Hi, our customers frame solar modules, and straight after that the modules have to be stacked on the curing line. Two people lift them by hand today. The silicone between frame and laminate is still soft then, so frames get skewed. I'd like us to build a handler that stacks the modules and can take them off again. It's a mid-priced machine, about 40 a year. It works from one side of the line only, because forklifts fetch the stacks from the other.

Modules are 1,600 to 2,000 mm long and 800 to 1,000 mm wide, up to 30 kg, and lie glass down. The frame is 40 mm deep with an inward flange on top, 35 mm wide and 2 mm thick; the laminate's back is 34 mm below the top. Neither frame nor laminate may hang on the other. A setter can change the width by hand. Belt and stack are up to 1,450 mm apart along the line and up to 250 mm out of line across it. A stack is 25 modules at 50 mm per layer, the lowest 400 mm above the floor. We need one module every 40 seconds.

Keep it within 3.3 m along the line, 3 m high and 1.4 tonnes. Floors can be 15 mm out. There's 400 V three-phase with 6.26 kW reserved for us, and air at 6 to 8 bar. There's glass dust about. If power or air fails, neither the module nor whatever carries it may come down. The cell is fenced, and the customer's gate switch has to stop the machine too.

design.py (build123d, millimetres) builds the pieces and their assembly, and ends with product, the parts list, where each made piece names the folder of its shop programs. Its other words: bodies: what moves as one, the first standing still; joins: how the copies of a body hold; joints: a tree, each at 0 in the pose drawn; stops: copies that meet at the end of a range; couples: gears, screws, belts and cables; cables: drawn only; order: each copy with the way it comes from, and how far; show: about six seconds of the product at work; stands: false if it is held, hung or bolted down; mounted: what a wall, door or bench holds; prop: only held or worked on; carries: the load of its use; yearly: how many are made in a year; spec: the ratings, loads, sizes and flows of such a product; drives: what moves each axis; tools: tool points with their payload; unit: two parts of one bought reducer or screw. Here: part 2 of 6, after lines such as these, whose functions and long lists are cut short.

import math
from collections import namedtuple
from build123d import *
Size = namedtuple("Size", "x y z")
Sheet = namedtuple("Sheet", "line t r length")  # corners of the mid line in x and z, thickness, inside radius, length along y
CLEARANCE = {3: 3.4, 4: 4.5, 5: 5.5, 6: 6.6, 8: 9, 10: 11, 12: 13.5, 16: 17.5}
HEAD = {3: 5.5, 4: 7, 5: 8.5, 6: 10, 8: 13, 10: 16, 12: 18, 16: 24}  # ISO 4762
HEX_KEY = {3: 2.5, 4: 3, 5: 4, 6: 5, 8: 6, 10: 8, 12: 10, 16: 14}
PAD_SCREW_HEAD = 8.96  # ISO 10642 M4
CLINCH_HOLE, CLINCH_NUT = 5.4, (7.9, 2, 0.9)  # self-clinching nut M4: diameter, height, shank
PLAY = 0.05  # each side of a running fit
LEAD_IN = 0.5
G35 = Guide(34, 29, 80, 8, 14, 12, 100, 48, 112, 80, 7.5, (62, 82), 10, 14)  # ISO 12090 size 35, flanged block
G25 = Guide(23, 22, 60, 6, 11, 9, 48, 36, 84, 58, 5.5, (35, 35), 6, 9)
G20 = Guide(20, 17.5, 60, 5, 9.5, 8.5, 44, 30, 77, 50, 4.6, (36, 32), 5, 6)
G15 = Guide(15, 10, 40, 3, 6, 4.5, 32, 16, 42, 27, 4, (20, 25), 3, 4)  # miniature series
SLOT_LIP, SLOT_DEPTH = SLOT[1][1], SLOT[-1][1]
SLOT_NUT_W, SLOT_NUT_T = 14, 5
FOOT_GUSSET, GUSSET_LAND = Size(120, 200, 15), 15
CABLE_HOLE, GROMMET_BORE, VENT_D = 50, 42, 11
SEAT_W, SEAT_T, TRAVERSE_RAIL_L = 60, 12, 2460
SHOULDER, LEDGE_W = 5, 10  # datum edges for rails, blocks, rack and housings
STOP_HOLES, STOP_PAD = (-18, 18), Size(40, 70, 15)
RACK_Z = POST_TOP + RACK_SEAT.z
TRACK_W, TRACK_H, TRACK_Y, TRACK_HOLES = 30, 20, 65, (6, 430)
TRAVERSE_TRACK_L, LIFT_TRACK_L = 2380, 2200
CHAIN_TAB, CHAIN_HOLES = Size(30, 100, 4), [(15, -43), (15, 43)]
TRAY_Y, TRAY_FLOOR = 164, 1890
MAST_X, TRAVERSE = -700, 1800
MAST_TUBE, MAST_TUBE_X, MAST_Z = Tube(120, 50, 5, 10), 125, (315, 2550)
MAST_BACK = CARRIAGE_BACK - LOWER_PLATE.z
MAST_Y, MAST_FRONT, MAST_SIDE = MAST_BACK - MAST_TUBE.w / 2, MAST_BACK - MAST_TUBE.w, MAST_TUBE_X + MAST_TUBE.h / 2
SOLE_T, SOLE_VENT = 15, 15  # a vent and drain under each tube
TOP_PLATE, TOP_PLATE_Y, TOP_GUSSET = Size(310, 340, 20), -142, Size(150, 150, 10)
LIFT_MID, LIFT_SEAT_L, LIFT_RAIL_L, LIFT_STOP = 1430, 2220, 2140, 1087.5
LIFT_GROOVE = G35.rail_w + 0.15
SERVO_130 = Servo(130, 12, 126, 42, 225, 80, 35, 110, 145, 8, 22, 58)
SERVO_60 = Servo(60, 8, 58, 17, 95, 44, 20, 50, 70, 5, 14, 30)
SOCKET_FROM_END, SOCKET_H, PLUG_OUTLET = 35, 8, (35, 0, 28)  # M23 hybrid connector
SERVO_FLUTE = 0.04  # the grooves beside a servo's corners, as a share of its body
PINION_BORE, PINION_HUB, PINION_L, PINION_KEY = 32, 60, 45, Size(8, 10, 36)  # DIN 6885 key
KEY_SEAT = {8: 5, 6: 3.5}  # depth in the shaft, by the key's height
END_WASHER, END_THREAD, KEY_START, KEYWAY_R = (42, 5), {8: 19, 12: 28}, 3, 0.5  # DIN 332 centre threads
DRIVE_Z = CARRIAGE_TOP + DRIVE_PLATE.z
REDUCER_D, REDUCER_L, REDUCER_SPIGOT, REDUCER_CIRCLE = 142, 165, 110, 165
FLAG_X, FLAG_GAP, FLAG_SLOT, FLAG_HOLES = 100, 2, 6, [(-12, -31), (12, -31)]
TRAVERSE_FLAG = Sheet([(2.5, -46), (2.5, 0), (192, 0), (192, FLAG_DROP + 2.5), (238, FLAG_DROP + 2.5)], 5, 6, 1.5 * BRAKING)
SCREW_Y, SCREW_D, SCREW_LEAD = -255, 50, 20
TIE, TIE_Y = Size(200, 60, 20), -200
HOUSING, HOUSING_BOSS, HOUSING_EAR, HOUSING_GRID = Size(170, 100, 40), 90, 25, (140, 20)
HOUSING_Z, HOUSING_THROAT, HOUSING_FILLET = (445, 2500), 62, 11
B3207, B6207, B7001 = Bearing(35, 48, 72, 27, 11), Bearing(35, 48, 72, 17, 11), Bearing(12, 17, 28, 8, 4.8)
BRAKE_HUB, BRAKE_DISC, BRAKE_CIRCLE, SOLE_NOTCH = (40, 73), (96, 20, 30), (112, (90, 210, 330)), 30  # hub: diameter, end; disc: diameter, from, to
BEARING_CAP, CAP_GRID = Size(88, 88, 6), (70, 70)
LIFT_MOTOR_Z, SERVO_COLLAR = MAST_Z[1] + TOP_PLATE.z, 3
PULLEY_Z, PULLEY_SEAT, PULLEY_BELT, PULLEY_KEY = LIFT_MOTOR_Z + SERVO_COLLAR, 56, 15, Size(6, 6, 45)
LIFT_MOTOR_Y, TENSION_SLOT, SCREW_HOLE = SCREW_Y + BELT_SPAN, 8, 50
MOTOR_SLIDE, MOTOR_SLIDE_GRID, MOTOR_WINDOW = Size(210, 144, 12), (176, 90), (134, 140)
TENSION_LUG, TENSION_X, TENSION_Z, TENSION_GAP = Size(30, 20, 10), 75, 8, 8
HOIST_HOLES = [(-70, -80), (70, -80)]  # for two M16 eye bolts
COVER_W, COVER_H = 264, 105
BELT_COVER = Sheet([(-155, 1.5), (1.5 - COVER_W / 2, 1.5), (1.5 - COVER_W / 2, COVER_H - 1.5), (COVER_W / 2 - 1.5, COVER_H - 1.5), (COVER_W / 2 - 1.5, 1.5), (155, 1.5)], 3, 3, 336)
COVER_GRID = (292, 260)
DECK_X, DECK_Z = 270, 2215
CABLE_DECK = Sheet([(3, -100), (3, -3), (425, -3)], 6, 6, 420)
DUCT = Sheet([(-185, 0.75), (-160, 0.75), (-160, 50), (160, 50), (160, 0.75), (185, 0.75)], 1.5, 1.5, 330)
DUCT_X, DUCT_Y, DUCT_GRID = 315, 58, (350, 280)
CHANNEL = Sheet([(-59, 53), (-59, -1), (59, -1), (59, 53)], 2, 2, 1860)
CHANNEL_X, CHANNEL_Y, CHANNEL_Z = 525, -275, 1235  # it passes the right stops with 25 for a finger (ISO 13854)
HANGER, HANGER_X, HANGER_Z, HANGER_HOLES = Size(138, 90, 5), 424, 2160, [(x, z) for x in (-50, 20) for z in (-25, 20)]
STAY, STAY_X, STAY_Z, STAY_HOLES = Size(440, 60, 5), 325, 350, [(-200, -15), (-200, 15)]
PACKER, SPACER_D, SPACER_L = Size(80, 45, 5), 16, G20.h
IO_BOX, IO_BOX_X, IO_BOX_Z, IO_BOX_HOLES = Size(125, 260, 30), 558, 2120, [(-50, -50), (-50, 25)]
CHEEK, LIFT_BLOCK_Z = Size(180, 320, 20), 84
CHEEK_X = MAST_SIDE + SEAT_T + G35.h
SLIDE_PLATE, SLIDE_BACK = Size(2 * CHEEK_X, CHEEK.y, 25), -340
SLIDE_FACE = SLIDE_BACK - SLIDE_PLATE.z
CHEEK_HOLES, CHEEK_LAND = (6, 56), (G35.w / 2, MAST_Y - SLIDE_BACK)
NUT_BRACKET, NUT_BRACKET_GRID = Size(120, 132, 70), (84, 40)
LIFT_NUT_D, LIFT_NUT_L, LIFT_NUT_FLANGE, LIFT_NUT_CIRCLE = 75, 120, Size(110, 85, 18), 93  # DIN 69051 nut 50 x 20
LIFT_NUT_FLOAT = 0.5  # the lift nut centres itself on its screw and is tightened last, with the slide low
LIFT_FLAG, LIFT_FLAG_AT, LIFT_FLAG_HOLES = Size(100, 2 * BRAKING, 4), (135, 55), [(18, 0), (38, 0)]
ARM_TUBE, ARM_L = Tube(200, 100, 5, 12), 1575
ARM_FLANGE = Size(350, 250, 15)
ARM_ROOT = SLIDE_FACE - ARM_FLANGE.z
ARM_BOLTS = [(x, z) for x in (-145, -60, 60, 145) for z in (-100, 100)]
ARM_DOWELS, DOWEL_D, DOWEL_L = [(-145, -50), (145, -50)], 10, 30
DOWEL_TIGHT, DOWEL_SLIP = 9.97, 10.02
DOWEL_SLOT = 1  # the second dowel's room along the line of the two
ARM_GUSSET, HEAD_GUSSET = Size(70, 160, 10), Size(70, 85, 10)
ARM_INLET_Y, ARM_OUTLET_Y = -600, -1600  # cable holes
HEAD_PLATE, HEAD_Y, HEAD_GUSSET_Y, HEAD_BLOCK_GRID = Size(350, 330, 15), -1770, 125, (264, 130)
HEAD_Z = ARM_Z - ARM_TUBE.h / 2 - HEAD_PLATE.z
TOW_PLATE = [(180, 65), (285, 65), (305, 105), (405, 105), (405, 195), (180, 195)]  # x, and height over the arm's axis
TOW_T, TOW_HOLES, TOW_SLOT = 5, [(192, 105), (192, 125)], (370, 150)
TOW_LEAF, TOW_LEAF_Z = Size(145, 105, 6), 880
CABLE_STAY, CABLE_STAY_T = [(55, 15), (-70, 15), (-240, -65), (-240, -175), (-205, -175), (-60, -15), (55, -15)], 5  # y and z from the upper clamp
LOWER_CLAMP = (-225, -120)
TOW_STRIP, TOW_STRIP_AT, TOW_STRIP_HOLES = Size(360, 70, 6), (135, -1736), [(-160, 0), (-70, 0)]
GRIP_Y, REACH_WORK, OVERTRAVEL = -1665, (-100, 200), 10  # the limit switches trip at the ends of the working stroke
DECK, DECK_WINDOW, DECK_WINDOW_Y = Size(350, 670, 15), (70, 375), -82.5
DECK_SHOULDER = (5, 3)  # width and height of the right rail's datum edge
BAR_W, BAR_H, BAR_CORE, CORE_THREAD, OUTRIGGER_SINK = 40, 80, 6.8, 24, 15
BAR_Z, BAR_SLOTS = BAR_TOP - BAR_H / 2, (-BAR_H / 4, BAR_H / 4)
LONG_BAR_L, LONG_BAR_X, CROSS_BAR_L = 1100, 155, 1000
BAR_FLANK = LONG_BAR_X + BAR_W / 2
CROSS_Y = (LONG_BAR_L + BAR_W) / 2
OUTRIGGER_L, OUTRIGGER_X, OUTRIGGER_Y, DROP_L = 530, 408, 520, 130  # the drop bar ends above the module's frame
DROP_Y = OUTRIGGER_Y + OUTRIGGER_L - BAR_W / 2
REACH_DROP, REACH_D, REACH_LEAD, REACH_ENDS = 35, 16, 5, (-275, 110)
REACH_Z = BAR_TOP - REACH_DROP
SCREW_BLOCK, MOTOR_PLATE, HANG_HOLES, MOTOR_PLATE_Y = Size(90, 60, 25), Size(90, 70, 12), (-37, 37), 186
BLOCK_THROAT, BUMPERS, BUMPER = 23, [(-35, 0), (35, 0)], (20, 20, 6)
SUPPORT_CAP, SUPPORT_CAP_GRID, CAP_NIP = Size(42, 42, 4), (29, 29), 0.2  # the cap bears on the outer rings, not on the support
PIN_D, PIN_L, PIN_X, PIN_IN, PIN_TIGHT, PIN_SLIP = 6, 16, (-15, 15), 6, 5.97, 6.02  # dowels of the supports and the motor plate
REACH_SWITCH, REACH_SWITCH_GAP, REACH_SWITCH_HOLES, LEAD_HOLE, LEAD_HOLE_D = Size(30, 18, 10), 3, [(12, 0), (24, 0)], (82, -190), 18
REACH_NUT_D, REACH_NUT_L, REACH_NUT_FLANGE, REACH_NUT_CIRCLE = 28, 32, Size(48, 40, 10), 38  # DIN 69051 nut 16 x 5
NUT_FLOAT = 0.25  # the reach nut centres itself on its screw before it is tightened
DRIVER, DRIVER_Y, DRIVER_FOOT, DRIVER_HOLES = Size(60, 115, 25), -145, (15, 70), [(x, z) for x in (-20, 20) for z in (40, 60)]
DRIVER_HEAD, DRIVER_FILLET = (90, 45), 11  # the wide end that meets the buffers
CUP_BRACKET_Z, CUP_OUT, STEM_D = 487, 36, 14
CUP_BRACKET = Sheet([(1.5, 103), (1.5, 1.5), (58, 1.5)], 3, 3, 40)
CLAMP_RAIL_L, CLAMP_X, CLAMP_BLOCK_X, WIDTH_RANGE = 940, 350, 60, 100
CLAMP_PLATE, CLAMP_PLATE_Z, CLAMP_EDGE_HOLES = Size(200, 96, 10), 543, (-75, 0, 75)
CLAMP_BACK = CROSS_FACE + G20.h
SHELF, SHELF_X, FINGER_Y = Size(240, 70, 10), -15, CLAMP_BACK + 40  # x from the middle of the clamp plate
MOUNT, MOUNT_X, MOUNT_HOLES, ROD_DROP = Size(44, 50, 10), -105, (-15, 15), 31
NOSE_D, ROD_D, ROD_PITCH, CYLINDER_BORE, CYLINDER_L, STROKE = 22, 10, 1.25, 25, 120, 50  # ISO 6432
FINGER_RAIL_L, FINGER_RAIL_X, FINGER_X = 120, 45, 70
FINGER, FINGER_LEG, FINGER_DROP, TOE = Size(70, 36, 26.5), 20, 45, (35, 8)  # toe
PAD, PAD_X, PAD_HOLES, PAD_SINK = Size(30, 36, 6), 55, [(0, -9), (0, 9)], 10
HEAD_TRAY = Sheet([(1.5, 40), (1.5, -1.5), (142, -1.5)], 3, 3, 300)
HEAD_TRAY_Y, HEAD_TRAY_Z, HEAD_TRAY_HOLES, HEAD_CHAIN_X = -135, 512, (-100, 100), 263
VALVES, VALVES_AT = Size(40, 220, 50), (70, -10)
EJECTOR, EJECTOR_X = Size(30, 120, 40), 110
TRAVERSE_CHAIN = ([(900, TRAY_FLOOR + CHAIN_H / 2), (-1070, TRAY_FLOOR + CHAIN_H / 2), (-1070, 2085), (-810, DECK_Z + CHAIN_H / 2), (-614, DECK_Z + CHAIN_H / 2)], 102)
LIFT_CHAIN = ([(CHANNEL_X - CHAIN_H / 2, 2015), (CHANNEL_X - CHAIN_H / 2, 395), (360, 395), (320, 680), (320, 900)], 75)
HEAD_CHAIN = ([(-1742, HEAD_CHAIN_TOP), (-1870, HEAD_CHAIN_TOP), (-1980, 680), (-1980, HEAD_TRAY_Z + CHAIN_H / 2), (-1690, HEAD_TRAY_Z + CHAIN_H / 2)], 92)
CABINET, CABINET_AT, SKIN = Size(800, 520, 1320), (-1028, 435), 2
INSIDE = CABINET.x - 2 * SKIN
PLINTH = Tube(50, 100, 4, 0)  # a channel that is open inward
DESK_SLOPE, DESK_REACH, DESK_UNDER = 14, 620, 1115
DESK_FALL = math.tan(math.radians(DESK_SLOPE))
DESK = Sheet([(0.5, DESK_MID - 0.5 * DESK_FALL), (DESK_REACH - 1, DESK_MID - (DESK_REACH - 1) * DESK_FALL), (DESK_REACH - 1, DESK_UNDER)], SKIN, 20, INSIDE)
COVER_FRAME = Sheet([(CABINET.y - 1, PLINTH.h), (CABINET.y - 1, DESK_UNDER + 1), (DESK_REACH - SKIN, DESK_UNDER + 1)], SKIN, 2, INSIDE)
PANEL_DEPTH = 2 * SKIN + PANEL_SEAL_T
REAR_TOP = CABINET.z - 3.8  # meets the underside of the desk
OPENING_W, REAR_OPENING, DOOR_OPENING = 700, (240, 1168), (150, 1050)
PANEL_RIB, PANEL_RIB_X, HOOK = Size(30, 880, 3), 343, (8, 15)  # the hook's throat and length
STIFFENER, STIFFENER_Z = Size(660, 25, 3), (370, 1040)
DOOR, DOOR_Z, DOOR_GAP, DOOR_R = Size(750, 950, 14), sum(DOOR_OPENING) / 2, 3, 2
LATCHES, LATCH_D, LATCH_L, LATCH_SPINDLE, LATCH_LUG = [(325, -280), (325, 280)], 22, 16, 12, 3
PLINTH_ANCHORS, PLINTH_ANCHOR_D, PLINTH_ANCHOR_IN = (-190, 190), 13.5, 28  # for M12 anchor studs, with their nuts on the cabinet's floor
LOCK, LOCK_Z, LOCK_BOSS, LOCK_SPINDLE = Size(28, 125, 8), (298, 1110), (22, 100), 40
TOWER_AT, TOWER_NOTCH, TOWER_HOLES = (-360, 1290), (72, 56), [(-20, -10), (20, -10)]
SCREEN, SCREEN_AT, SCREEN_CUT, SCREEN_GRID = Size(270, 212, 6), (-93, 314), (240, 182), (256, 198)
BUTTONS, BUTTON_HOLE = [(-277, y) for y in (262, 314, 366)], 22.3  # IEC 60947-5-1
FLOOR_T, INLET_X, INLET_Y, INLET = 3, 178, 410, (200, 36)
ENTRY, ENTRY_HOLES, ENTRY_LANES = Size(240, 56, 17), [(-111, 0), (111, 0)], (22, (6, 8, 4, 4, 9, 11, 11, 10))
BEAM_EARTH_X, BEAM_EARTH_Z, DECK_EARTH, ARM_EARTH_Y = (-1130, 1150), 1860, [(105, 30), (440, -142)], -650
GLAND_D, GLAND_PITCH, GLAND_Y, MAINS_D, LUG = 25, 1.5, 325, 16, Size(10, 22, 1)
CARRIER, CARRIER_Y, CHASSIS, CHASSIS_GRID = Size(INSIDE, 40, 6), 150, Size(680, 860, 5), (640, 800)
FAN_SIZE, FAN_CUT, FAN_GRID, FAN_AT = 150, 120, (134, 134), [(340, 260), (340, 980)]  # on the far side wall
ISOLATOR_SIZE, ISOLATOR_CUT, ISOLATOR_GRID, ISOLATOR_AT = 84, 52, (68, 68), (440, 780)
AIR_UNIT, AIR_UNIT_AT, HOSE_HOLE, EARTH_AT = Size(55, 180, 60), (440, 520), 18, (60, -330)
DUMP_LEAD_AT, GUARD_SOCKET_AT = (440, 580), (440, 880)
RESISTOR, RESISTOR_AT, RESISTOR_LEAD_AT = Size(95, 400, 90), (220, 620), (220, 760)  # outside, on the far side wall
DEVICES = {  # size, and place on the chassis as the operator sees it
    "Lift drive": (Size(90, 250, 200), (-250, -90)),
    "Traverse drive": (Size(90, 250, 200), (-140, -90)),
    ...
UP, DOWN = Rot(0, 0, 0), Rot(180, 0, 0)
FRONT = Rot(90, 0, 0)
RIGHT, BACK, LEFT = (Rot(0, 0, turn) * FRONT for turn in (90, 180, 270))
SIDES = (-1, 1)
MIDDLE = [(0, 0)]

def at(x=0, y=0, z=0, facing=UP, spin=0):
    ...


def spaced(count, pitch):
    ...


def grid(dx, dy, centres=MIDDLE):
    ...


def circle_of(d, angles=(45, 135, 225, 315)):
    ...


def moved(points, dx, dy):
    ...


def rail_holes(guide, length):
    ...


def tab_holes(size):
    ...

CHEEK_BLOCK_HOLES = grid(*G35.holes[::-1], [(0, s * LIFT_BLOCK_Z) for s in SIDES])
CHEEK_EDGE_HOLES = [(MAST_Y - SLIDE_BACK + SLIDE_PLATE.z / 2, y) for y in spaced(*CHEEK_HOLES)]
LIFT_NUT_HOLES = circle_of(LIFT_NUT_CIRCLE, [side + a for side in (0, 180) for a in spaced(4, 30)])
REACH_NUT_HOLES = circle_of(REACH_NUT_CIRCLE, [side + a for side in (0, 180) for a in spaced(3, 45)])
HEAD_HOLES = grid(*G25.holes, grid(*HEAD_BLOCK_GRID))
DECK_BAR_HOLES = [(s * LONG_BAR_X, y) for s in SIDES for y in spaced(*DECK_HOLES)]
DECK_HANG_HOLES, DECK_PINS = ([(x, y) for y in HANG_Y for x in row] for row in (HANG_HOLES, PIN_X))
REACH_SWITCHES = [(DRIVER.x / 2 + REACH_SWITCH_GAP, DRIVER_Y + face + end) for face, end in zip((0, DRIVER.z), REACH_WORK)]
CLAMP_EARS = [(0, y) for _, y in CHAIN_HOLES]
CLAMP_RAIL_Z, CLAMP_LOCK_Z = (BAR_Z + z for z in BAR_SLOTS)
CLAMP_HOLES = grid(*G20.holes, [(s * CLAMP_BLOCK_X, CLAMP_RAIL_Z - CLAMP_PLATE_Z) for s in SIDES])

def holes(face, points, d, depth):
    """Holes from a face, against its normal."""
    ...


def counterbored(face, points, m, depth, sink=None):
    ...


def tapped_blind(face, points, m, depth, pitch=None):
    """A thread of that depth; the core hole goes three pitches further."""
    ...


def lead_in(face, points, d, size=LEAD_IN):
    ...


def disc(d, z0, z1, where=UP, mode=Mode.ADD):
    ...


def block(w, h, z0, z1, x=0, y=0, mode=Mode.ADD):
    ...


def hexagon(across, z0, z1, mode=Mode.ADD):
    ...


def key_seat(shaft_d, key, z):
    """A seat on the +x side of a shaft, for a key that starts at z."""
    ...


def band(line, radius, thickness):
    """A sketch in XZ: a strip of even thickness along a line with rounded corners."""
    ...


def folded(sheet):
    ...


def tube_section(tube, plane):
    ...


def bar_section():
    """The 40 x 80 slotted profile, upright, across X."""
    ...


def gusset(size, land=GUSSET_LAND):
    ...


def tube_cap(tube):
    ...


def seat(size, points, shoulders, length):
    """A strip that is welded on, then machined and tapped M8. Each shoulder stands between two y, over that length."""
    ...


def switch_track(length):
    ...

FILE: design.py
def make_traverse_flag():
    """Reaches over the rack; the slots set the gap between its foot and the switches."""
    with BuildPart() as flag:
        folded(TRAVERSE_FLAG)
        with BuildSketch(Plane.YZ):
            with Locations(*FLAG_HOLES):
                SlotCenterToCenter(FLAG_SLOT, CLEARANCE[5], rotation=90)
        extrude(amount=TRAVERSE_FLAG.t, mode=Mode.SUBTRACT)
    return flag.part


def make_left_mast_tube():
    with BuildPart() as tube:
        extrude(tube_section(MAST_TUBE, Plane.XY.rotated((0, 0, 90))), MAST_Z[1] - MAST_Z[0])
    return tube.part


def make_right_mast_tube():
    with BuildPart() as tube:
        add(make_left_mast_tube())
        holes(at(0, -MAST_TUBE.w / 2, LIFT_MID - MAST_Z[0], FRONT), [(0, z) for z in spaced(*TRACK_HOLES)], 4, MAST_TUBE.wall)  # M4
        holes(at(0, MAST_TUBE.w / 2, STAY_Z - MAST_Z[0], BACK), [(0, z) for _, z in STAY_HOLES], 5, MAST_TUBE.wall)  # M5
    return tube.part


def flat(size):
    with BuildPart() as plate:
        with BuildSketch():
            Rectangle(size.x, size.y)
        extrude(amount=size.z)
    return plate.part


def make_mast_sole():
    with BuildPart() as sole:
        add(flat(Size(2 * MAST_SIDE, MAST_TUBE.w, SOLE_T)))
        holes(at(z=SOLE_T), [(s * MAST_TUBE_X, 0) for s in SIDES], SOLE_VENT, SOLE_T)
        block(SOLE_NOTCH, MAST_TUBE.w / 2, 0, SOLE_T, y=-MAST_TUBE.w / 4, mode=Mode.SUBTRACT)  # the lift screw's end goes in from the front
        holes(at(0, SCREW_Y - MAST_Y, SOLE_T), circle_of(*BRAKE_CIRCLE), 6, SOLE_T)  # M6
    return sole.part


def make_mast_tie():
    """The bearing housing stands on its ledge."""
    with BuildPart() as tie:
        add(flat(TIE))
        block(TIE.x, LEDGE_W, TIE.z, TIE.z + SHOULDER, y=-(HOUSING.z + LEDGE_W) / 2)
        holes(at(z=TIE.z), grid(*HOUSING_GRID), 10, TIE.z)  # M10
    return tie.part


def make_top_plate():
    """The lift motor hangs through the window."""
    motor, screw = LIFT_MOTOR_Y - TOP_PLATE_Y, SCREW_Y - TOP_PLATE_Y
    with BuildPart() as plate:
        with BuildSketch():
            RectangleRounded(TOP_PLATE.x, TOP_PLATE.y, 5)
            with Locations((0, screw)):
                Circle(SCREW_HOLE / 2, mode=Mode.SUBTRACT)
            with Locations((0, motor)):
                RectangleRounded(*MOTOR_WINDOW, 10, mode=Mode.SUBTRACT)
        extrude(amount=TOP_PLATE.z)
        top = at(z=TOP_PLATE.z)
        holes(top, grid(*COVER_GRID), 5, TOP_PLATE.z)  # M5
        holes(top, grid(*MOTOR_SLIDE_GRID, [(0, motor)]), 8, TOP_PLATE.z)  # M8
        holes(top, HOIST_HOLES, 16, TOP_PLATE.z)  # M16
    return plate.part


def make_motor_slide():
    """Carries the lift motor; two screws push it back to tension the belt. Before the belt is slackened, the arm is run down onto its buffers."""
    with BuildPart() as plate:
        with BuildSketch():
            RectangleRounded(MOTOR_SLIDE.x, MOTOR_SLIDE.y, 5)
            with Locations(*grid(*MOTOR_SLIDE_GRID)):
                SlotCenterToCenter(TENSION_SLOT, CLEARANCE[8], rotation=90, mode=Mode.SUBTRACT)
        extrude(amount=MOTOR_SLIDE.z)
        holes(DOWN, MIDDLE, SERVO_130.spigot, MOTOR_SLIDE.z)  # circle-milled seat of the 130 servo flange
        lead_in(DOWN, MIDDLE, SERVO_130.spigot)
        holes(DOWN, circle_of(SERVO_130.circle), SERVO_130.screw, MOTOR_SLIDE.z)  # M8
    return plate.part


def make_tension_lug():
    with BuildPart() as lug:
        with BuildSketch():
            with Locations((0, -TENSION_Z)):
                Rectangle(TENSION_LUG.x, TENSION_LUG.y, align=(Align.CENTER, Align.MIN))
        extrude(amount=TENSION_LUG.z)
        holes(DOWN, MIDDLE, 6, TENSION_LUG.z)  # M6
    return lug.part


def make_top_gusset():
    return gusset(TOP_GUSSET)


def make_lift_seat():
    """The arm's overhang pushes the rail both ways, so it lies in a groove."""
    return seat(Size(LIFT_SEAT_L, SEAT_W, SEAT_T), rail_holes(G35, LIFT_RAIL_L) + [(s * LIFT_STOP, y) for s in SIDES for y in STOP_HOLES],
                [(-SEAT_W / 2, -LIFT_GROOVE / 2), (LIFT_GROOVE / 2, SEAT_W / 2)], LIFT_RAIL_L)


def make_lift_track():
    return switch_track(LIFT_TRACK_L)


def make_bearing_housing():
    """The ball screw's axis is z; the sole faces +y."""
    sole = TIE_Y - SCREW_Y
    with BuildPart() as housing:
        with BuildSketch() as outline:
            with Locations((0, sole)):
                Rectangle(HOUSING.x, HOUSING_EAR, align=(Align.CENTER, Align.MAX))
                Rectangle(HOUSING_BOSS, HOUSING.y, align=(Align.CENTER, Align.MAX))
            fillet(outline.vertices().group_by(Axis.Y)[1].sort_by(Axis.X)[1:3], HOUSING_FILLET)
            chamfer(outline.vertices().group_by(Axis.Y)[0], 3)
        extrude(amount=HOUSING.z / 2, both=True)
        top = at(z=HOUSING.z / 2)
        holes(top, MIDDLE, HOUSING_THROAT, HOUSING.z)
        holes(top, MIDDLE, B3207.outside, B3207.width)  # H7 for a 3207 or 6207 bearing
        lead_in(top, MIDDLE, B3207.outside)
        tapped_blind(top, grid(*CAP_GRID), 5, 12)
        holes(at(y=sole - HOUSING_EAR, facing=FRONT), grid(*HOUSING_GRID), CLEARANCE[10], HOUSING_EAR)
    return housing.part


def make_bearing_cap():
    with BuildPart() as cap:
        with BuildSketch():
            RectangleRounded(BEARING_CAP.x, BEARING_CAP.y, 8)
            Circle(HOUSING_THROAT / 2, mode=Mode.SUBTRACT)
        extrude(amount=BEARING_CAP.z)
        holes(at(z=BEARING_CAP.z), grid(*CAP_GRID), CLEARANCE[5], BEARING_CAP.z)
    return cap.part


def make_belt_cover():
    with BuildPart() as cover:
        folded(BELT_COVER)
        holes(at(z=BELT_COVER.t), grid(*COVER_GRID), CLEARANCE[6], BELT_COVER.t)  # wide round M5, as the plastic grows with heat
    return cover.part


def make_cover_end():
    with BuildPart() as end:
        with BuildSketch() as outline:
            Rectangle(COVER_W - 2 * BELT_COVER.t, COVER_H - BELT_COVER.t, align=(Align.CENTER, Align.MIN))
            fillet(outline.vertices().group_by(Axis.Y)[-1], BELT_COVER.r)
        extrude(amount=BELT_COVER.t)
    return end.part


def make_cable_deck():
    """Its flange lies on x = 0; on the mast, its x points to the rear."""
    with BuildPart() as deck:
        folded(CABLE_DECK)
        holes(at(DUCT_Y - MAST_BACK, DECK_X - DUCT_X), grid(*DUCT_GRID), 5, CABLE_DECK.t)  # M5
        holes(UP, [(y - MAST_BACK, DECK_X - x) for x, y in DECK_EARTH], 5, CABLE_DECK.t)  # M5
        holes(at(TRAY_Y - MAST_BACK, DECK_X + MAST_X - TRAVERSE_CHAIN[0][-1][0], spin=-90), CHAIN_HOLES, 6, CABLE_DECK.t)  # M6
        holes(at(0, DECK_X - HANGER_X, HANGER_Z - DECK_Z, LEFT), HANGER_HOLES, 6, CABLE_DECK.t)  # M6
    return deck.part


def make_duct_cover():
    with BuildPart() as cover:
        folded(DUCT)
        holes(at(z=DUCT.t), grid(*DUCT_GRID), CLEARANCE[5], DUCT.t)
    return cover.part


def make_chain_channel():
    """Its y is upright on the mast, and its x points to the front."""
    with BuildPart() as channel:
        folded(CHANNEL)
        holes(at(y=LIFT_CHAIN[0][0][1] - CHANNEL_Z, spin=90), CHAIN_HOLES, CLEARANCE[6], CHANNEL.t)
        flange = at(CHANNEL.line[0][0] + CHANNEL.t / 2, IO_BOX_Z - CHANNEL_Z, CHANNEL_X - IO_BOX_X, RIGHT, -90)
        holes(flange, IO_BOX_HOLES, CLEARANCE[5], CHANNEL.t)
    return channel.part


def strap(size, points, m):
    """A flat strip with clearance holes."""
    with BuildPart() as plate:
        with BuildSketch():
            RectangleRounded(size.x, size.y, 3)
        extrude(amount=size.z)
        holes(at(z=size.z), points, CLEARANCE[m], size.z)
    return plate.part


def make_channel_hanger():
    return strap(HANGER, HANGER_HOLES, 6)


def make_channel_stay():
    return strap(STAY, STAY_HOLES, 5)


def make_stay_packer():
    return flat(PACKER)


# ---- Slide and arm
def make_slide_cheek():
    """Its origin lies on the rail's line, and x points to the front. The land between blocks and slide plate sets the arm square."""
    with BuildPart() as cheek:
        with BuildSketch():
            with Locations((MAST_Y - SLIDE_FACE - CHEEK.x / 2, 0)):
                RectangleRounded(CHEEK.x, CHEEK.y, 3)
        extrude(amount=CHEEK.z)
        block(CHEEK_LAND[1] - CHEEK_LAND[0], CHEEK.y, -SHOULDER, 0, x=sum(CHEEK_LAND) / 2)
        holes(at(MAST_Y - CHANNEL_Y, 0, CHEEK.z, spin=90), CLAMP_EARS, 6, CHEEK.z + SHOULDER)  # M6 for the cable stay
        counterbored(at(z=CHEEK.z), CHEEK_BLOCK_HOLES, G35.tap, CHEEK.z)
        counterbored(at(z=CHEEK.z), CHEEK_EDGE_HOLES, 10, CHEEK.z)
    return cheek.part


def make_slide_plate():
    with BuildPart() as plate:
        add(flat(SLIDE_PLATE))
        face = at(z=SLIDE_PLATE.z)
        holes(face, ARM_BOLTS, 12, SLIDE_PLATE.z)  # M12
        holes(face, ARM_DOWELS, DOWEL_TIGHT, SLIDE_PLATE.z)  # reamed
        lead_in(face, ARM_DOWELS, DOWEL_TIGHT)
        counterbored(face, grid(*NUT_BRACKET_GRID), 12, SLIDE_PLATE.z)
        tapped_blind(face, TOW_HOLES, 6, 10)
        tapped_blind(at(*LIFT_FLAG_AT, facing=DOWN), LIFT_FLAG_HOLES, 5, 10)
        for s, facing in zip(SIDES, (LEFT, RIGHT)):
            tapped_blind(at(s * CHEEK_X, 0, SLIDE_PLATE.z / 2, facing), [(y, 0) for y in spaced(*CHEEK_HOLES)], 10, 19)
    return plate.part


def make_nut_bracket():
    """The ball nut's axis is z; the face toward -y meets the slide plate."""
    front, bore = SLIDE_BACK - SCREW_Y, LIFT_NUT_D + 2 * LIFT_NUT_FLOAT
    with BuildPart() as bracket:
        with BuildSketch() as outline:
            with Locations((0, front)):
                Rectangle(NUT_BRACKET.x, NUT_BRACKET.y, align=(Align.CENTER, Align.MIN))
            chamfer(outline.vertices().group_by(Axis.Y)[-1], 12)
        extrude(amount=NUT_BRACKET.z / 2, both=True)
        under = at(z=-NUT_BRACKET.z / 2, facing=DOWN)
        holes(under, MIDDLE, bore, NUT_BRACKET.z)
        lead_in(under, MIDDLE, bore)
        tapped_blind(under, LIFT_NUT_HOLES, 10, 20)
        tapped_blind(at(y=front, facing=FRONT), grid(*NUT_BRACKET_GRID), 12, 22)
    return bracket.part


def make_lift_flag():
    return strap(LIFT_FLAG, LIFT_FLAG_HOLES, 5)


def make_tow_plate():
    with BuildPart() as plate:
        with BuildSketch() as outline:
            Polygon(*moved(TOW_PLATE, -TOW_PLATE[0][0], -TOW_PLATE[0][1]), align=None)
            fillet(outline.vertices(), 4)
            with Locations(*moved([TOW_SLOT], -TOW_PLATE[0][0], -TOW_PLATE[0][1])):
                SlotOverall(40, 22, mode=Mode.SUBTRACT)
        extrude(amount=TOW_T)
        holes(at(-TOW_PLATE[0][0], -TOW_PLATE[0][1], TOW_T), TOW_HOLES, CLEARANCE[6], TOW_T)
    return plate.part


def make_tow_leaf():
    with BuildPart() as leaf:
        add(flat(TOW_LEAF))
        holes(at(CHANNEL_Y - SLIDE_FACE - TOW_LEAF.x / 2, LIFT_CHAIN[0][-1][1] - TOW_LEAF_Z, TOW_LEAF.z, spin=90), CHAIN_HOLES, 6, TOW_LEAF.z)  # M6
    return leaf.part


def make_cable_stay():
    """Lies on the right cheek, and carries the lines from the lift chain to the arm."""
    with BuildPart() as stay:
        with BuildSketch() as outline:
            Polygon(*CABLE_STAY, align=None)
            fillet(outline.vertices(), 5)
        extrude(amount=CABLE_STAY_T)
        holes(at(z=CABLE_STAY_T, spin=90), CLAMP_EARS, CLEARANCE[6], CABLE_STAY_T)
        holes(at(*LOWER_CLAMP, CABLE_STAY_T), CLAMP_EARS, 6, CABLE_STAY_T)  # M6
    return stay.part


def dowel_slot():
    with BuildSketch() as slot:
        with Locations(ARM_DOWELS[1]):
            SlotCenterToCenter(DOWEL_SLOT, DOWEL_SLIP)
    return slot.sketch


def make_arm_flange():
    """One dowel places it by a hole, the other sets it level by a slot."""
    x, y = ARM_DOWELS[0]
    with BuildPart() as flange:
        add(strap(ARM_FLANGE, ARM_BOLTS, 12))
        holes(at(z=ARM_FLANGE.z), [(x, y)], DOWEL_SLIP, ARM_FLANGE.z)  # reamed, a slip fit
        lead_in(DOWN, [(x, -y)], DOWEL_SLIP)
        extrude(dowel_slot(), ARM_FLANGE.z, mode=Mode.SUBTRACT)
        chamfer(flange.edges(Select.LAST).group_by(Axis.Z)[0], LEAD_IN)
    return flange.part


def make_arm_tube():
    """From its root on y = 0 toward -y."""
    with BuildPart() as arm:
        extrude(tube_section(ARM_TUBE, Plane.XZ), ARM_L)
        holes(at(0, ARM_INLET_Y - ARM_ROOT, -ARM_TUBE.h / 2, DOWN), MIDDLE, CABLE_HOLE, ARM_TUBE.wall)
        holes(at(ARM_TUBE.w / 2, ARM_OUTLET_Y - ARM_ROOT, 0, RIGHT), MIDDLE, CABLE_HOLE, ARM_TUBE.wall)
        holes(at(0, ARM_EARTH_Y - ARM_ROOT, -ARM_TUBE.h / 2, DOWN), MIDDLE, 5, ARM_TUBE.wall)  # M5
        holes(at(TOW_STRIP_AT[0], TOW_STRIP_AT[1] - ARM_ROOT, ARM_TUBE.h / 2), TOW_STRIP_HOLES, 5, ARM_TUBE.wall)  # M5
    return arm.part


def make_arm_cap():
    return tube_cap(ARM_TUBE)


def make_arm_gusset():
    return gusset(ARM_GUSSET)


def make_head_gusset():
    return gusset(HEAD_GUSSET, 2 * GUSSET_LAND)


def make_head_plate():
    with BuildPart() as plate:
        with BuildSketch():
            RectangleRounded(HEAD_PLATE.x, HEAD_PLATE.y, 10)
        extrude(amount=HEAD_PLATE.z)
        counterbored(at(z=HEAD_PLATE.z), HEAD_HOLES, G25.tap, HEAD_PLATE.z)
        holes(at(0, GRIP_Y + DRIVER_Y - HEAD_Y, HEAD_PLATE.z), DRIVER_HOLES, 6, HEAD_PLATE.z)  # M6
    return plate.part


def make_tow_strip():
    with BuildPart() as strip:
        add(strap(TOW_STRIP, TOW_STRIP_HOLES, 5))
        holes(at(HEAD_CHAIN_X - TOW_STRIP_AT[0], HEAD_CHAIN[0][0][0] - TOW_STRIP_AT[1], TOW_STRIP.z, spin=90), CHAIN_HOLES, 6, TOW_STRIP.z)  # M6
    return strip.part


def make_reach_bracket():
    """Holds the reach nut on its z axis; the foot faces +y."""
    top = HEAD_Z - REACH_Z
    with BuildPart() as bracket:
        with BuildSketch() as outline:
            with Locations((0, top - DRIVER.y)):
                Rectangle(DRIVER.x, DRIVER.y, align=(Align.CENTER, Align.MIN))
                Rectangle(*DRIVER_HEAD, align=(Align.CENTER, Align.MIN))
            fillet(outline.vertices().group_by(Axis.Y)[1].sort_by(Axis.X)[1:3], DRIVER_FILLET)
        extrude(amount=DRIVER.z)
        block(DRIVER.x, DRIVER_FOOT[0], 0, DRIVER_FOOT[1], y=top - DRIVER_FOOT[0] / 2)
        holes(DOWN, MIDDLE, REACH_NUT_D + 2 * NUT_FLOAT, DRIVER.z)
        lead_in(DOWN, MIDDLE, REACH_NUT_D + 2 * NUT_FLOAT)
        tapped_blind(DOWN, REACH_NUT_HOLES, 5, 12)
        holes(at(y=top, facing=BACK), DRIVER_HOLES, CLEARANCE[6], DRIVER_FOOT[0])
    return bracket.part


# ---- Gripper
def make_gripper_deck():
    with BuildPart() as deck:
        with BuildSketch():
            RectangleRounded(DECK.x, DECK.y, 8)
            with Locations((0, DECK_WINDOW_Y)):
                RectangleRounded(*DECK_WINDOW, 12, mode=Mode.SUBTRACT)
        extrude(amount=DECK.z)
        top = at(z=DECK.z)
        block(DECK_SHOULDER[0], DECK.y, DECK.z, DECK.z + DECK_SHOULDER[1], x=(HEAD_BLOCK_GRID[0] + G25.rail_w + DECK_SHOULDER[0]) / 2)
        counterbored(top, DECK_BAR_HOLES + DECK_HANG_HOLES, 6, DECK.z)
        holes(top, DECK_PINS, PIN_TIGHT, DECK.z)  # reamed
        lead_in(top, DECK_PINS, PIN_TIGHT)
        holes(top, [LEAD_HOLE], LEAD_HOLE_D, DECK.z)
        lead_in(top, [LEAD_HOLE], LEAD_HOLE_D, 1)
        tapped_blind(top, [p for spot in REACH_SWITCHES for p in moved(REACH_SWITCH_HOLES, *spot)], 3, 8)
        holes(top, [(s * HEAD_BLOCK_GRID[0] / 2, y) for s in SIDES for y, _ in rail_holes(G25, DECK.y)], 6, DECK.z)  # M6
        holes(top, moved(tab_holes(VALVES), *VALVES_AT) + [p for s in SIDES for p in moved(tab_holes(EJECTOR), s * EJECTOR_X, 0)], 5, DECK.z)  # M5
    return deck.part


def hang(face):
    """Two screws and two dowels into the deck."""
    tapped_blind(face, [(x, 0) for x in HANG_HOLES], 6, 14)
    pins = [(x, 0) for x in PIN_X]
    holes(face, pins, PIN_SLIP, PIN_IN + 1)  # reamed
    holes(face, pins, PIN_D - 0.3, PIN_IN + 2)
    lead_in(face, pins, PIN_SLIP)


def make_screw_support():
    """The buffers stand on z = 0; the bearings go in from the other face."""
    outside = at(z=-SCREW_BLOCK.z, facing=DOWN)
    with BuildPart() as support:
        with BuildSketch():
            with Locations((0, REACH_DROP)):
                Rectangle(SCREW_BLOCK.x, SCREW_BLOCK.y, align=(Align.CENTER, Align.MAX))
        extrude(amount=-SCREW_BLOCK.z)
        holes(outside, MIDDLE, BLOCK_THROAT, SCREW_BLOCK.z)
        holes(outside, MIDDLE, B7001.outside, 2 * B7001.width - CAP_NIP)  # H7 for a pair of 7001, or a floating 6001
        lead_in(outside, MIDDLE, B7001.outside)
        tapped_blind(outside, grid(*SUPPORT_CAP_GRID), 4, 10)
        holes(outside, BUMPERS, BUMPER[2], SCREW_BLOCK.z)  # M6
        hang(at(0, REACH_DROP, -SCREW_BLOCK.z / 2, BACK))
    return support.part


def make_support_cap():
    with BuildPart() as cap:
        add(strap(SUPPORT_CAP, grid(*SUPPORT_CAP_GRID), 4))
        holes(DOWN, MIDDLE, BLOCK_THROAT, SUPPORT_CAP.z)
    return cap.part


def make_motor_plate():
    with BuildPart() as plate:
        with BuildSketch():
            with Locations((0, REACH_DROP)):
                Rectangle(MOTOR_PLATE.x, MOTOR_PLATE.y, align=(Align.CENTER, Align.MAX))
        extrude(amount=MOTOR_PLATE.z)
        face = at(z=MOTOR_PLATE.z)
        holes(face, MIDDLE, SERVO_60.spigot, MOTOR_PLATE.z)  # H7 for the 60 servo flange
        lead_in(face, MIDDLE, SERVO_60.spigot)
        holes(face, circle_of(SERVO_60.circle), 5, MOTOR_PLATE.z)  # M5
        hang(at(0, REACH_DROP, MOTOR_PLATE.z / 2, BACK))
    return plate.part


def make_long_bar():
    with BuildPart() as bar:
        extrude(bar_section(), LONG_BAR_L / 2, both=True)
        for s, facing in zip(SIDES, (LEFT, RIGHT)):
            holes(at(s * LONG_BAR_L / 2, facing=facing), [(0, z) for z in BAR_SLOTS], 8, CORE_THREAD)  # M8
    return bar.part


def make_cross_bar():
    with BuildPart() as bar:
        extrude(bar_section(), CROSS_BAR_L / 2, both=True)
        counterbored(at(y=-BAR_W / 2, facing=FRONT), grid(2 * LONG_BAR_X, BAR_H / 2), 8, BAR_W, BAR_W / 2)
    return bar.part


def make_outrigger():
    with BuildPart() as bar:
        extrude(bar_section(), OUTRIGGER_L)
        face = at(-OUTRIGGER_Y, -BAR_W / 2, 0, FRONT)
        counterbored(face, [(CROSS_Y + step, z) for step in range(0, 201, 50) for z in BAR_SLOTS], 6, BAR_W, OUTRIGGER_SINK)  # the setter moves it in for shorter modules
        counterbored(face, [(DROP_Y, z) for z in BAR_SLOTS], 8, BAR_W, BAR_W / 2)
    return bar.part


def make_drop_bar():
    with BuildPart() as bar:
        extrude(bar_section(), DROP_L)
        holes(LEFT, [(0, z) for z in BAR_SLOTS], 8, CORE_THREAD)  # M8
    return bar.part


def make_nut_strip():
    with BuildPart() as strip:
        add(flat(Size(CLAMP_RAIL_L, SLOT_NUT_W, SLOT_NUT_T)))
        holes(at(z=SLOT_NUT_T), rail_holes(G20, CLAMP_RAIL_L), G20.screw, SLOT_NUT_T)  # M5
    return strip.part


def make_cup_bracket():
    with BuildPart() as bracket:
        folded(CUP_BRACKET)
        holes(at(CUP_BRACKET.t, 0, BAR_Z - CUP_BRACKET_Z, RIGHT), [(0, z) for z in BAR_SLOTS], CLEARANCE[6], CUP_BRACKET.t)
        holes(at(CUP_OUT, 0, CUP_BRACKET.t), MIDDLE, STEM_D + 0.5, CUP_BRACKET.t)
    return bracket.part


def make_head_tray():
    with BuildPart() as tray:
        folded(HEAD_TRAY)
        holes(at(HEAD_TRAY.t, 0, CLAMP_RAIL_Z - HEAD_TRAY_Z, RIGHT), [(y, 0) for y in HEAD_TRAY_HOLES], CLEARANCE[6], HEAD_TRAY.t)
        holes(at(HEAD_CHAIN_X - BAR_FLANK, HEAD_CHAIN[0][-1][0] - GRIP_Y - HEAD_TRAY_Y, spin=90), CHAIN_HOLES, CLEARANCE[6], HEAD_TRAY.t)
    return tray.part


def make_clamp_plate():
    """The slot takes the lock screw; its ends are the stops of the width setting."""
    with BuildPart() as plate:
        with BuildSketch():
            Rectangle(CLAMP_PLATE.x, CLAMP_PLATE.y)
            with Locations((0, CLAMP_LOCK_Z - CLAMP_PLATE_Z)):
                SlotOverall(WIDTH_RANGE + 6, CLEARANCE[6], mode=Mode.SUBTRACT)
        extrude(amount=CLAMP_PLATE.z)
        counterbored(at(z=CLAMP_PLATE.z), CLAMP_HOLES, G20.tap, CLAMP_PLATE.z)
        tapped_blind(at(0, -CLAMP_PLATE.y / 2, CLAMP_PLATE.z / 2, FRONT), [(x, 0) for x in CLAMP_EDGE_HOLES], 5, 12)
    return plate.part


def make_lock_spacer():
    with BuildPart() as spacer:
        with BuildSketch():
            Circle(SPACER_D / 2)
        extrude(amount=SPACER_L)
        chamfer(spacer.edges().filter_by(GeomType.CIRCLE), LEAD_IN)
        holes(at(z=SPACER_L), MIDDLE, CLEARANCE[6], SPACER_L)
    return spacer.part


def make_clamp_shelf():
    """All holes go through, so that it serves both hands. The finger runs on y = 0."""
    edge = FINGER_Y - CLAMP_BACK
    with BuildPart() as shelf:
        with BuildSketch():
            with Locations((SHELF_X, edge - SHELF.y / 2)):
                RectangleRounded(SHELF.x, SHELF.y, 3)
        extrude(amount=SHELF.z / 2, both=True)
        top = at(z=SHELF.z / 2)
        holes(top, [(x, edge - CLAMP_PLATE.z / 2) for x in CLAMP_EDGE_HOLES] + [(MOUNT_X + MOUNT.z / 2, y) for y in MOUNT_HOLES], CLEARANCE[5], SHELF.z)
        holes(top, moved(rail_holes(G15, FINGER_RAIL_L), FINGER_RAIL_X, 0), G15.screw, SHELF.z)  # M3
    return shelf.part


def make_cylinder_mount():
    with BuildPart() as mount:
        with BuildSketch():
            with Locations((0, ROD_DROP)):
                Rectangle(MOUNT.x, MOUNT.y, align=(Align.CENTER, Align.MAX))
        extrude(amount=MOUNT.z)
        holes(at(z=MOUNT.z), MIDDLE, NOSE_D + 0.5, MOUNT.z)
        tapped_blind(at(0, ROD_DROP, MOUNT.z / 2, BACK), [(x, 0) for x in MOUNT_HOLES], 5, 12)
    return mount.part


def make_finger():
    """Hangs from its guide block on z = 0; the toe reaches under the flange of the module's frame."""
    half, heel, tip, sole = FINGER.x / 2, FINGER.x / 2 - FINGER_LEG, FINGER.x / 2 + TOE[0], -FINGER_DROP
    with BuildPart() as finger:
        with BuildSketch(Plane.XZ):
            Polygon((-half, 0), (-half, -FINGER.z), (heel, -FINGER.z), (heel, sole), (tip, sole), (tip, sole + TOE[1]), (half, sole + TOE[1]), (half, 0), align=None)
        extrude(amount=FINGER.y / 2, both=True)
        holes(UP, grid(*G15.holes), CLEARANCE[G15.tap], FINGER.z)
        holes(at(PAD_X, 0, sole + TOE[1]), PAD_HOLES, 4, TOE[1])  # M4
        tapped_blind(at(-half, 0, G15.h - ROD_DROP, LEFT), MIDDLE, ROD_D, 16, ROD_PITCH)
    return finger.part


def make_finger_pad():
    with BuildPart() as pad:
        with BuildSketch():
            RectangleRounded(PAD.x, PAD.y, 4)
        extrude(amount=PAD.z)
        with Locations(*[(x, y, PAD.z) for x, y in PAD_HOLES]):
            CounterSinkHole(CLEARANCE[4] / 2, PAD_SINK / 2, counter_sink_angle=90)
    return pad.part


# ---- Cabinet
def plinth_rail(length):
    """Lies on its back, and is mitred at both ends."""
    with BuildPart() as rail:
        with BuildSketch(Plane.YZ):
            Rectangle(PLINTH.h, PLINTH.w, align=(Align.CENTER, Align.MIN))
            with Locations((0, PLINTH.wall)):
                Rectangle(PLINTH.h - 2 * PLINTH.wall, PLINTH.w, align=(Align.CENTER, Align.MIN), mode=Mode.SUBTRACT)
        extrude(amount=length / 2, both=True)
        for s in SIDES:
            split(bisect_by=Plane((s * length / 2, 0, 0), z_dir=(-s, 0, -1)))
    return rail.part


def make_long_plinth():
    with BuildPart() as rail:
        add(plinth_rail(CABINET.x))
        holes(at(-INLET_X, 0, PLINTH.wall), MIDDLE, CABLE_HOLE, PLINTH.wall)
    return rail.part


def make_short_plinth():
    with BuildPart() as rail:
        add(plinth_rail(CABINET.y))
        holes(at(0, PLINTH.h / 2, PLINTH_ANCHOR_IN, BACK), [(x, 0) for x in PLINTH_ANCHORS], PLINTH_ANCHOR_D, PLINTH.h)
    return rail.part

def make_cabinet_floor():
    with BuildPart() as floor:
        with BuildSketch():
            with Locations((0, PANEL_DEPTH)):
                Rectangle(INSIDE, CABINET.y - PANEL_DEPTH - SKIN, align=(Align.CENTER, Align.MIN))
            with Locations((0, INLET_Y)):
                RectangleRounded(*INLET, 5, mode=Mode.SUBTRACT)
        extrude(amount=FLOOR_T)
        holes(at(-INLET_X, GLAND_Y, FLOOR_T), MIDDLE, GLAND_D + 0.5, FLOOR_T)  # for an M25 cable gland
        holes(at(0, INLET_Y, FLOOR_T), ENTRY_HOLES, 5, FLOOR_T)  # M5
        holes(at(0, CABINET.y / 2, FLOOR_T), [(s * (CABINET.x / 2 - PLINTH_ANCHOR_IN), y) for s in SIDES for y in PLINTH_ANCHORS], PLINTH_ANCHOR_D, FLOOR_T)
    return floor.part


def make_left_wall():
    with BuildPart() as wall:
        with BuildSketch() as outline:
            Polygon((0, PLINTH.h), (CABINET.y, PLINTH.h), (CABINET.y, DESK_UNDER), (DESK_REACH, DESK_UNDER),
                    (DESK_REACH, CABINET.z - DESK_REACH * DESK_FALL), (0, CABINET.z), align=None)
            fillet(outline.vertices().group_by(Axis.X)[-1].sort_by(Axis.Y)[-1], DESK.r + SKIN)
        extrude(amount=SKIN)
    return wall.part


WALL_HOLES = grid(*FAN_GRID, FAN_AT) + grid(*ISOLATOR_GRID, [ISOLATOR_AT]) + moved(tab_holes(AIR_UNIT), *AIR_UNIT_AT) + moved(tab_holes(RESISTOR), *RESISTOR_AT)


def make_right_wall():
    with BuildPart() as wall:
        add(make_left_wall())
        with BuildSketch():
            with Locations(*FAN_AT):
                Rectangle(FAN_CUT, FAN_CUT)
            with Locations(ISOLATOR_AT):
                Rectangle(ISOLATOR_CUT, ISOLATOR_CUT)
            with Locations(AIR_UNIT_AT, DUMP_LEAD_AT, RESISTOR_LEAD_AT):
                Circle(HOSE_HOLE / 2)
            with Locations(GUARD_SOCKET_AT):
                Circle(BUTTON_HOLE / 2)
        extrude(amount=SKIN, mode=Mode.SUBTRACT)
        holes(at(z=SKIN), WALL_HOLES, CLINCH_HOLE, SKIN)
    return wall.part


def opening(face, low, high):
    with BuildSketch(Plane(face * Pos(0, (low + high) / 2))) as outline:
        RectangleRounded(OPENING_W, high - low, 5)
    extrude(outline.sketch, -SKIN, mode=Mode.SUBTRACT)


def make_panel_frame():
    with BuildPart() as frame:
        with BuildSketch():
            with Locations((0, PLINTH.h)):
                Rectangle(INSIDE, REAR_TOP - PLINTH.h, align=(Align.CENTER, Align.MIN))
        extrude(amount=SKIN)
        opening(at(z=SKIN), *REAR_OPENING)
        holes(at(*TOWER_AT, SKIN), TOWER_HOLES, CLINCH_HOLE, SKIN)
        holes(at(*TOWER_AT, SKIN), MIDDLE, VENT_D, SKIN)
    return frame.part


def make_cover_frame():
    """Faces +x; its flange closes the underside of the desk."""
    face = at(CABINET.y, facing=RIGHT)
    with BuildPart() as frame:
        folded(COVER_FRAME)
        opening(face, *DOOR_OPENING)
    return frame.part


def make_service_panel():
    """Lies between the side walls with a seam all round, and is notched for the signal tower."""
    w, low, high = INSIDE - 2 * SKIN, PLINTH.h + SKIN, CABINET.z - 2 * SKIN
    with BuildPart() as panel:
        with BuildSketch() as outline:
            with Locations((0, low)):
                Rectangle(w, high - low, align=(Align.CENTER, Align.MIN))
            with Locations((-w / 2, high)):
                Rectangle(*TOWER_NOTCH, align=(Align.MIN, Align.MAX), mode=Mode.SUBTRACT)
            fillet(outline.vertices(), 3)
            with Locations(*[(0, z) for z in LOCK_Z]):
                Rectangle(LOCK_BOSS[0] + 0.4, LOCK_BOSS[1] + 0.4, mode=Mode.SUBTRACT)
        extrude(amount=SKIN)
    return panel.part


def make_panel_rib():
    """Stands on the service panel along x = 0, and hooks over the opening's lower edge at y = 0."""
    throat, length = HOOK
    with BuildPart() as rib:
        with BuildSketch():
            Polygon((0, 0), (throat, 0), (throat + 2, -length), (PANEL_RIB.x, -length), (PANEL_RIB.x, PANEL_RIB.y), (0, PANEL_RIB.y), align=None)
        extrude(amount=PANEL_RIB.z / 2, both=True)
    return rib.part


def make_panel_stiffener():
    return flat(STIFFENER)


def door_fold(width, length):
    edge = (width - SKIN) / 2
    return Sheet([(-edge, DOOR.z), (-edge, SKIN / 2), (edge, SKIN / 2), (edge, DOOR.z)], SKIN, DOOR_R, length - 2 * (DOOR_R + SKIN + 1))


def make_cabinet_cover():
    """The door over the drives: its face is z = 0, and all four edges are folded back."""
    with BuildPart() as door:
        for fold, turn in ((door_fold(DOOR.x, DOOR.y), 0), (door_fold(DOOR.y, DOOR.x), 90)):
            extrude(Rot(0, 0, turn) * band(fold.line, fold.r + fold.t / 2, fold.t), fold.length / 2, both=True)
        holes(DOWN, LATCHES, BUTTON_HOLE, SKIN)
    return door.part


DESK_TOP = Pos(0, 0, CABINET.z) * Rot(-DESK_SLOPE, 0, 0)


def make_desk():
    """Its x runs down the slope."""
    top = Rot(0, 0, -90) * DESK_TOP
    with BuildPart() as desk:
        folded(DESK)
        with BuildSketch(Plane(top * Pos(*SCREEN_AT))):
            Rectangle(*SCREEN_CUT)
        extrude(amount=2 * SKIN, both=True, mode=Mode.SUBTRACT)
        holes(top * Pos(0, 0, SKIN), grid(*SCREEN_GRID, [SCREEN_AT]), CLEARANCE[4], 3 * SKIN)
        holes(top * Pos(0, 0, SKIN), BUTTONS, BUTTON_HOLE, 3 * SKIN)
    return desk.part


def make_chassis_carrier():
    with BuildPart() as carrier:
        add(flat(CARRIER))
        holes(at(z=CARRIER.z), [(s * CHASSIS_GRID[0] / 2, 0) for s in SIDES], 6, CARRIER.z)  # M6
    return carrier.part


DEVICE_HOLES = [p for size, where in DEVICES.values() for p in moved(tab_holes(size), *where)]


def make_chassis():
    with BuildPart() as chassis:
        add(strap(CHASSIS, grid(*CHASSIS_GRID), 6))
        holes(at(z=CHASSIS.z), DEVICE_HOLES + [EARTH_AT], 5, CHASSIS.z)  # M5
    return chassis.part


# ---- Bought: fasteners
def make_cap_screw(m, length):
    with BuildPart() as screw:
        disc(m, -length, 0)
        disc(HEAD[m], 0, m)
        hexagon(HEX_KEY[m], 0.45 * m, m, Mode.SUBTRACT)
    return screw.part


def make_pad_screw():
    with BuildPart() as screw:
        with BuildSketch(Plane.XZ):
            Polygon((0, -12), (2, -12), (2, -2.48), (PAD_SCREW_HEAD / 2, 0), (0, 0), align=None)
        revolve(axis=Axis.Z)
        hexagon(2.5, -1.8, 0, Mode.SUBTRACT)
    return screw.part


def make_nut(d, across, height):
    with BuildPart() as nut:
        corner = across / math.sqrt(3)
        with BuildSketch(Plane.XZ):
            bevel = (corner + 0.1 - 0.48 * across) * math.tan(math.radians(30))
            Polygon((d / 2, 0), (0.48 * across, 0), (corner + 0.1, bevel), (corner + 0.1, height - bevel), (0.48 * across, height), (d / 2, height), align=None)
        revolve(axis=Axis.Z)
        hexagon(across, 0, height, Mode.INTERSECT)
    return nut.part


def make_ring(bore, outside, thickness):
    with BuildPart() as ring:
        disc(outside, 0, thickness)
        disc(bore, 0, thickness, mode=Mode.SUBTRACT)
    return ring.part


def make_slot_nut(m, points, length):
    """Lies along y under the lips of a slot whose face is z = 0."""
    with BuildPart() as nut:
        block(SLOT_NUT_W, length, -SLOT_LIP - SLOT_NUT_T, -SLOT_LIP)
        block(7.9, length, -SLOT_LIP, -1)
        holes(UP, points, m, SLOT_DEPTH)
    return nut.part


def make_key(size):
    with BuildPart() as key:
        block(size.x, size.y, 0, size.z, x=size.x / 2 - KEY_SEAT[size.x])
        chamfer(key.edges().filter_by(Axis.Z), KEYWAY_R)
    return key.part


def make_dowel(d, length):
    with BuildPart() as dowel:
        disc(d, 0, length)
        chamfer(dowel.edges().filter_by(GeomType.CIRCLE), d / 10)
    return dowel.part


def make_buffer(d, length, m):
    with BuildPart() as buffer:
        disc(d, 0, length)
        fillet(buffer.edges().sort_by(Axis.Z)[-1], d / 8)
        disc(m, -2 * m, 0)
    return buffer.part


# ---- Bought: guides and drives
def rail_section(guide, play):
    w, h = guide.rail_w / 2 + play, guide.rail_h
    waist = w - 0.12 * guide.rail_w
    half = [(w, 0), (w, 0.4 * h), (waist, 0.55 * h), (waist, 0.65 * h), (w, 0.8 * h), (w, h + play)]
    with BuildSketch(Plane.YZ) as section:
        Polygon(*half, *[(-y, z) for y, z in half[::-1]], align=None)
    return section.sketch


def make_rail(guide, length):
    with BuildPart() as rail:
        extrude(rail_section(guide, 0), length / 2, both=True)
        holes(at(z=guide.rail_h), rail_holes(guide, length), CLEARANCE[guide.screw], guide.rail_h)
        holes(at(z=guide.rail_h), rail_holes(guide, length), guide.sink_d, guide.sink)
    return rail.part


def make_guide_block(guide):
    """With its end caps and wipers; z = 0 is the rail's sole."""
    with BuildPart() as carriage:
        block(guide.body, guide.w, guide.h / 2, guide.h)
        block(guide.length, min(guide.w - 1, 2.1 * guide.rail_w), guide.under, guide.h - 1)
        extrude(rail_section(guide, PLAY), guide.length, both=True, mode=Mode.SUBTRACT)
        holes(at(z=guide.h), grid(*guide.holes), guide.tap, guide.tap_depth)
    return carriage.part


def rotor_steps(servo, play, mode=Mode.ADD):
    disc(servo.shaft + 6 + 2 * play, -SERVO_COLLAR, servo.length - 5 + play, mode=mode)
    disc(round(0.58 * servo.body) + 2 * play, 20 - play, servo.length - 20 + play, mode=mode)


def socket(servo):
    """Where the plug seats on a servo."""
    return at(-servo.body / 2 - SOCKET_H, 0, servo.length - SOCKET_FROM_END, LEFT)


def make_servo_case(servo):
    """The flange face is z = 0, and the shaft points to -z."""
    with BuildPart() as case:
        for size, corner, top in ((servo.flange, servo.flange / 12, servo.flange_t), (servo.body, servo.corner, servo.length), (servo.cap, servo.cap / 10, servo.length + servo.cap_h)):
            with BuildSketch() as outline:
                Rectangle(size, size)
                chamfer(outline.vertices(), corner)
            extrude(amount=top)
            chamfer(case.faces().sort_by(Axis.Z)[-1].edges(), 1 if top == servo.flange_t else size / 30)
        flute, beside = round(SERVO_FLUTE * servo.body), servo.body - 2.6 * servo.corner
        for x, y in grid(servo.body, beside) + grid(beside, servo.body):
            block(flute, flute, servo.flange_t + flute, servo.length, x, y, Mode.SUBTRACT)
        disc(servo.spigot - 0.03, -SERVO_COLLAR, 0)
        disc(36, -SOCKET_H - 8, 0, socket(servo))
        disc(23, 0, 10, socket(servo))
        holes(at(z=servo.flange_t), circle_of(servo.circle), CLEARANCE[servo.screw], servo.flange_t)
        rotor_steps(servo, PLAY, Mode.SUBTRACT)
    return case.part


def make_servo_rotor(servo):
    with BuildPart() as rotor:
        rotor_steps(servo, 0)
        disc(servo.shaft, -servo.shaft_l, 0)
        chamfer(rotor.edges().sort_by(Axis.Z)[0], LEAD_IN)
    return rotor.part


def make_lift_rotor():
    with BuildPart() as rotor:
        add(make_servo_rotor(SERVO_130))
        key_seat(SERVO_130.shaft, PULLEY_KEY, -SERVO_COLLAR - KEY_START - PULLEY_KEY.z)
        holes(at(z=-SERVO_130.shaft_l, facing=DOWN), MIDDLE, 8, END_THREAD[8])
    return rotor.part


def reducer_output_steps(play, mode=Mode.ADD):
    disc(45 + 2 * play, RACK_Z + PINION_L - DRIVE_Z, 30, mode=mode)
    disc(110 + 2 * play, 30 - play, 80 + play, mode=mode)


def reducer_input_steps(play, mode=Mode.ADD):
    disc(75 + 2 * play, 80 + 2 * PLAY - 2 * play, 92 + play, mode=mode)
    disc(60 + 2 * play, 92, REDUCER_L - 5 + play, mode=mode)
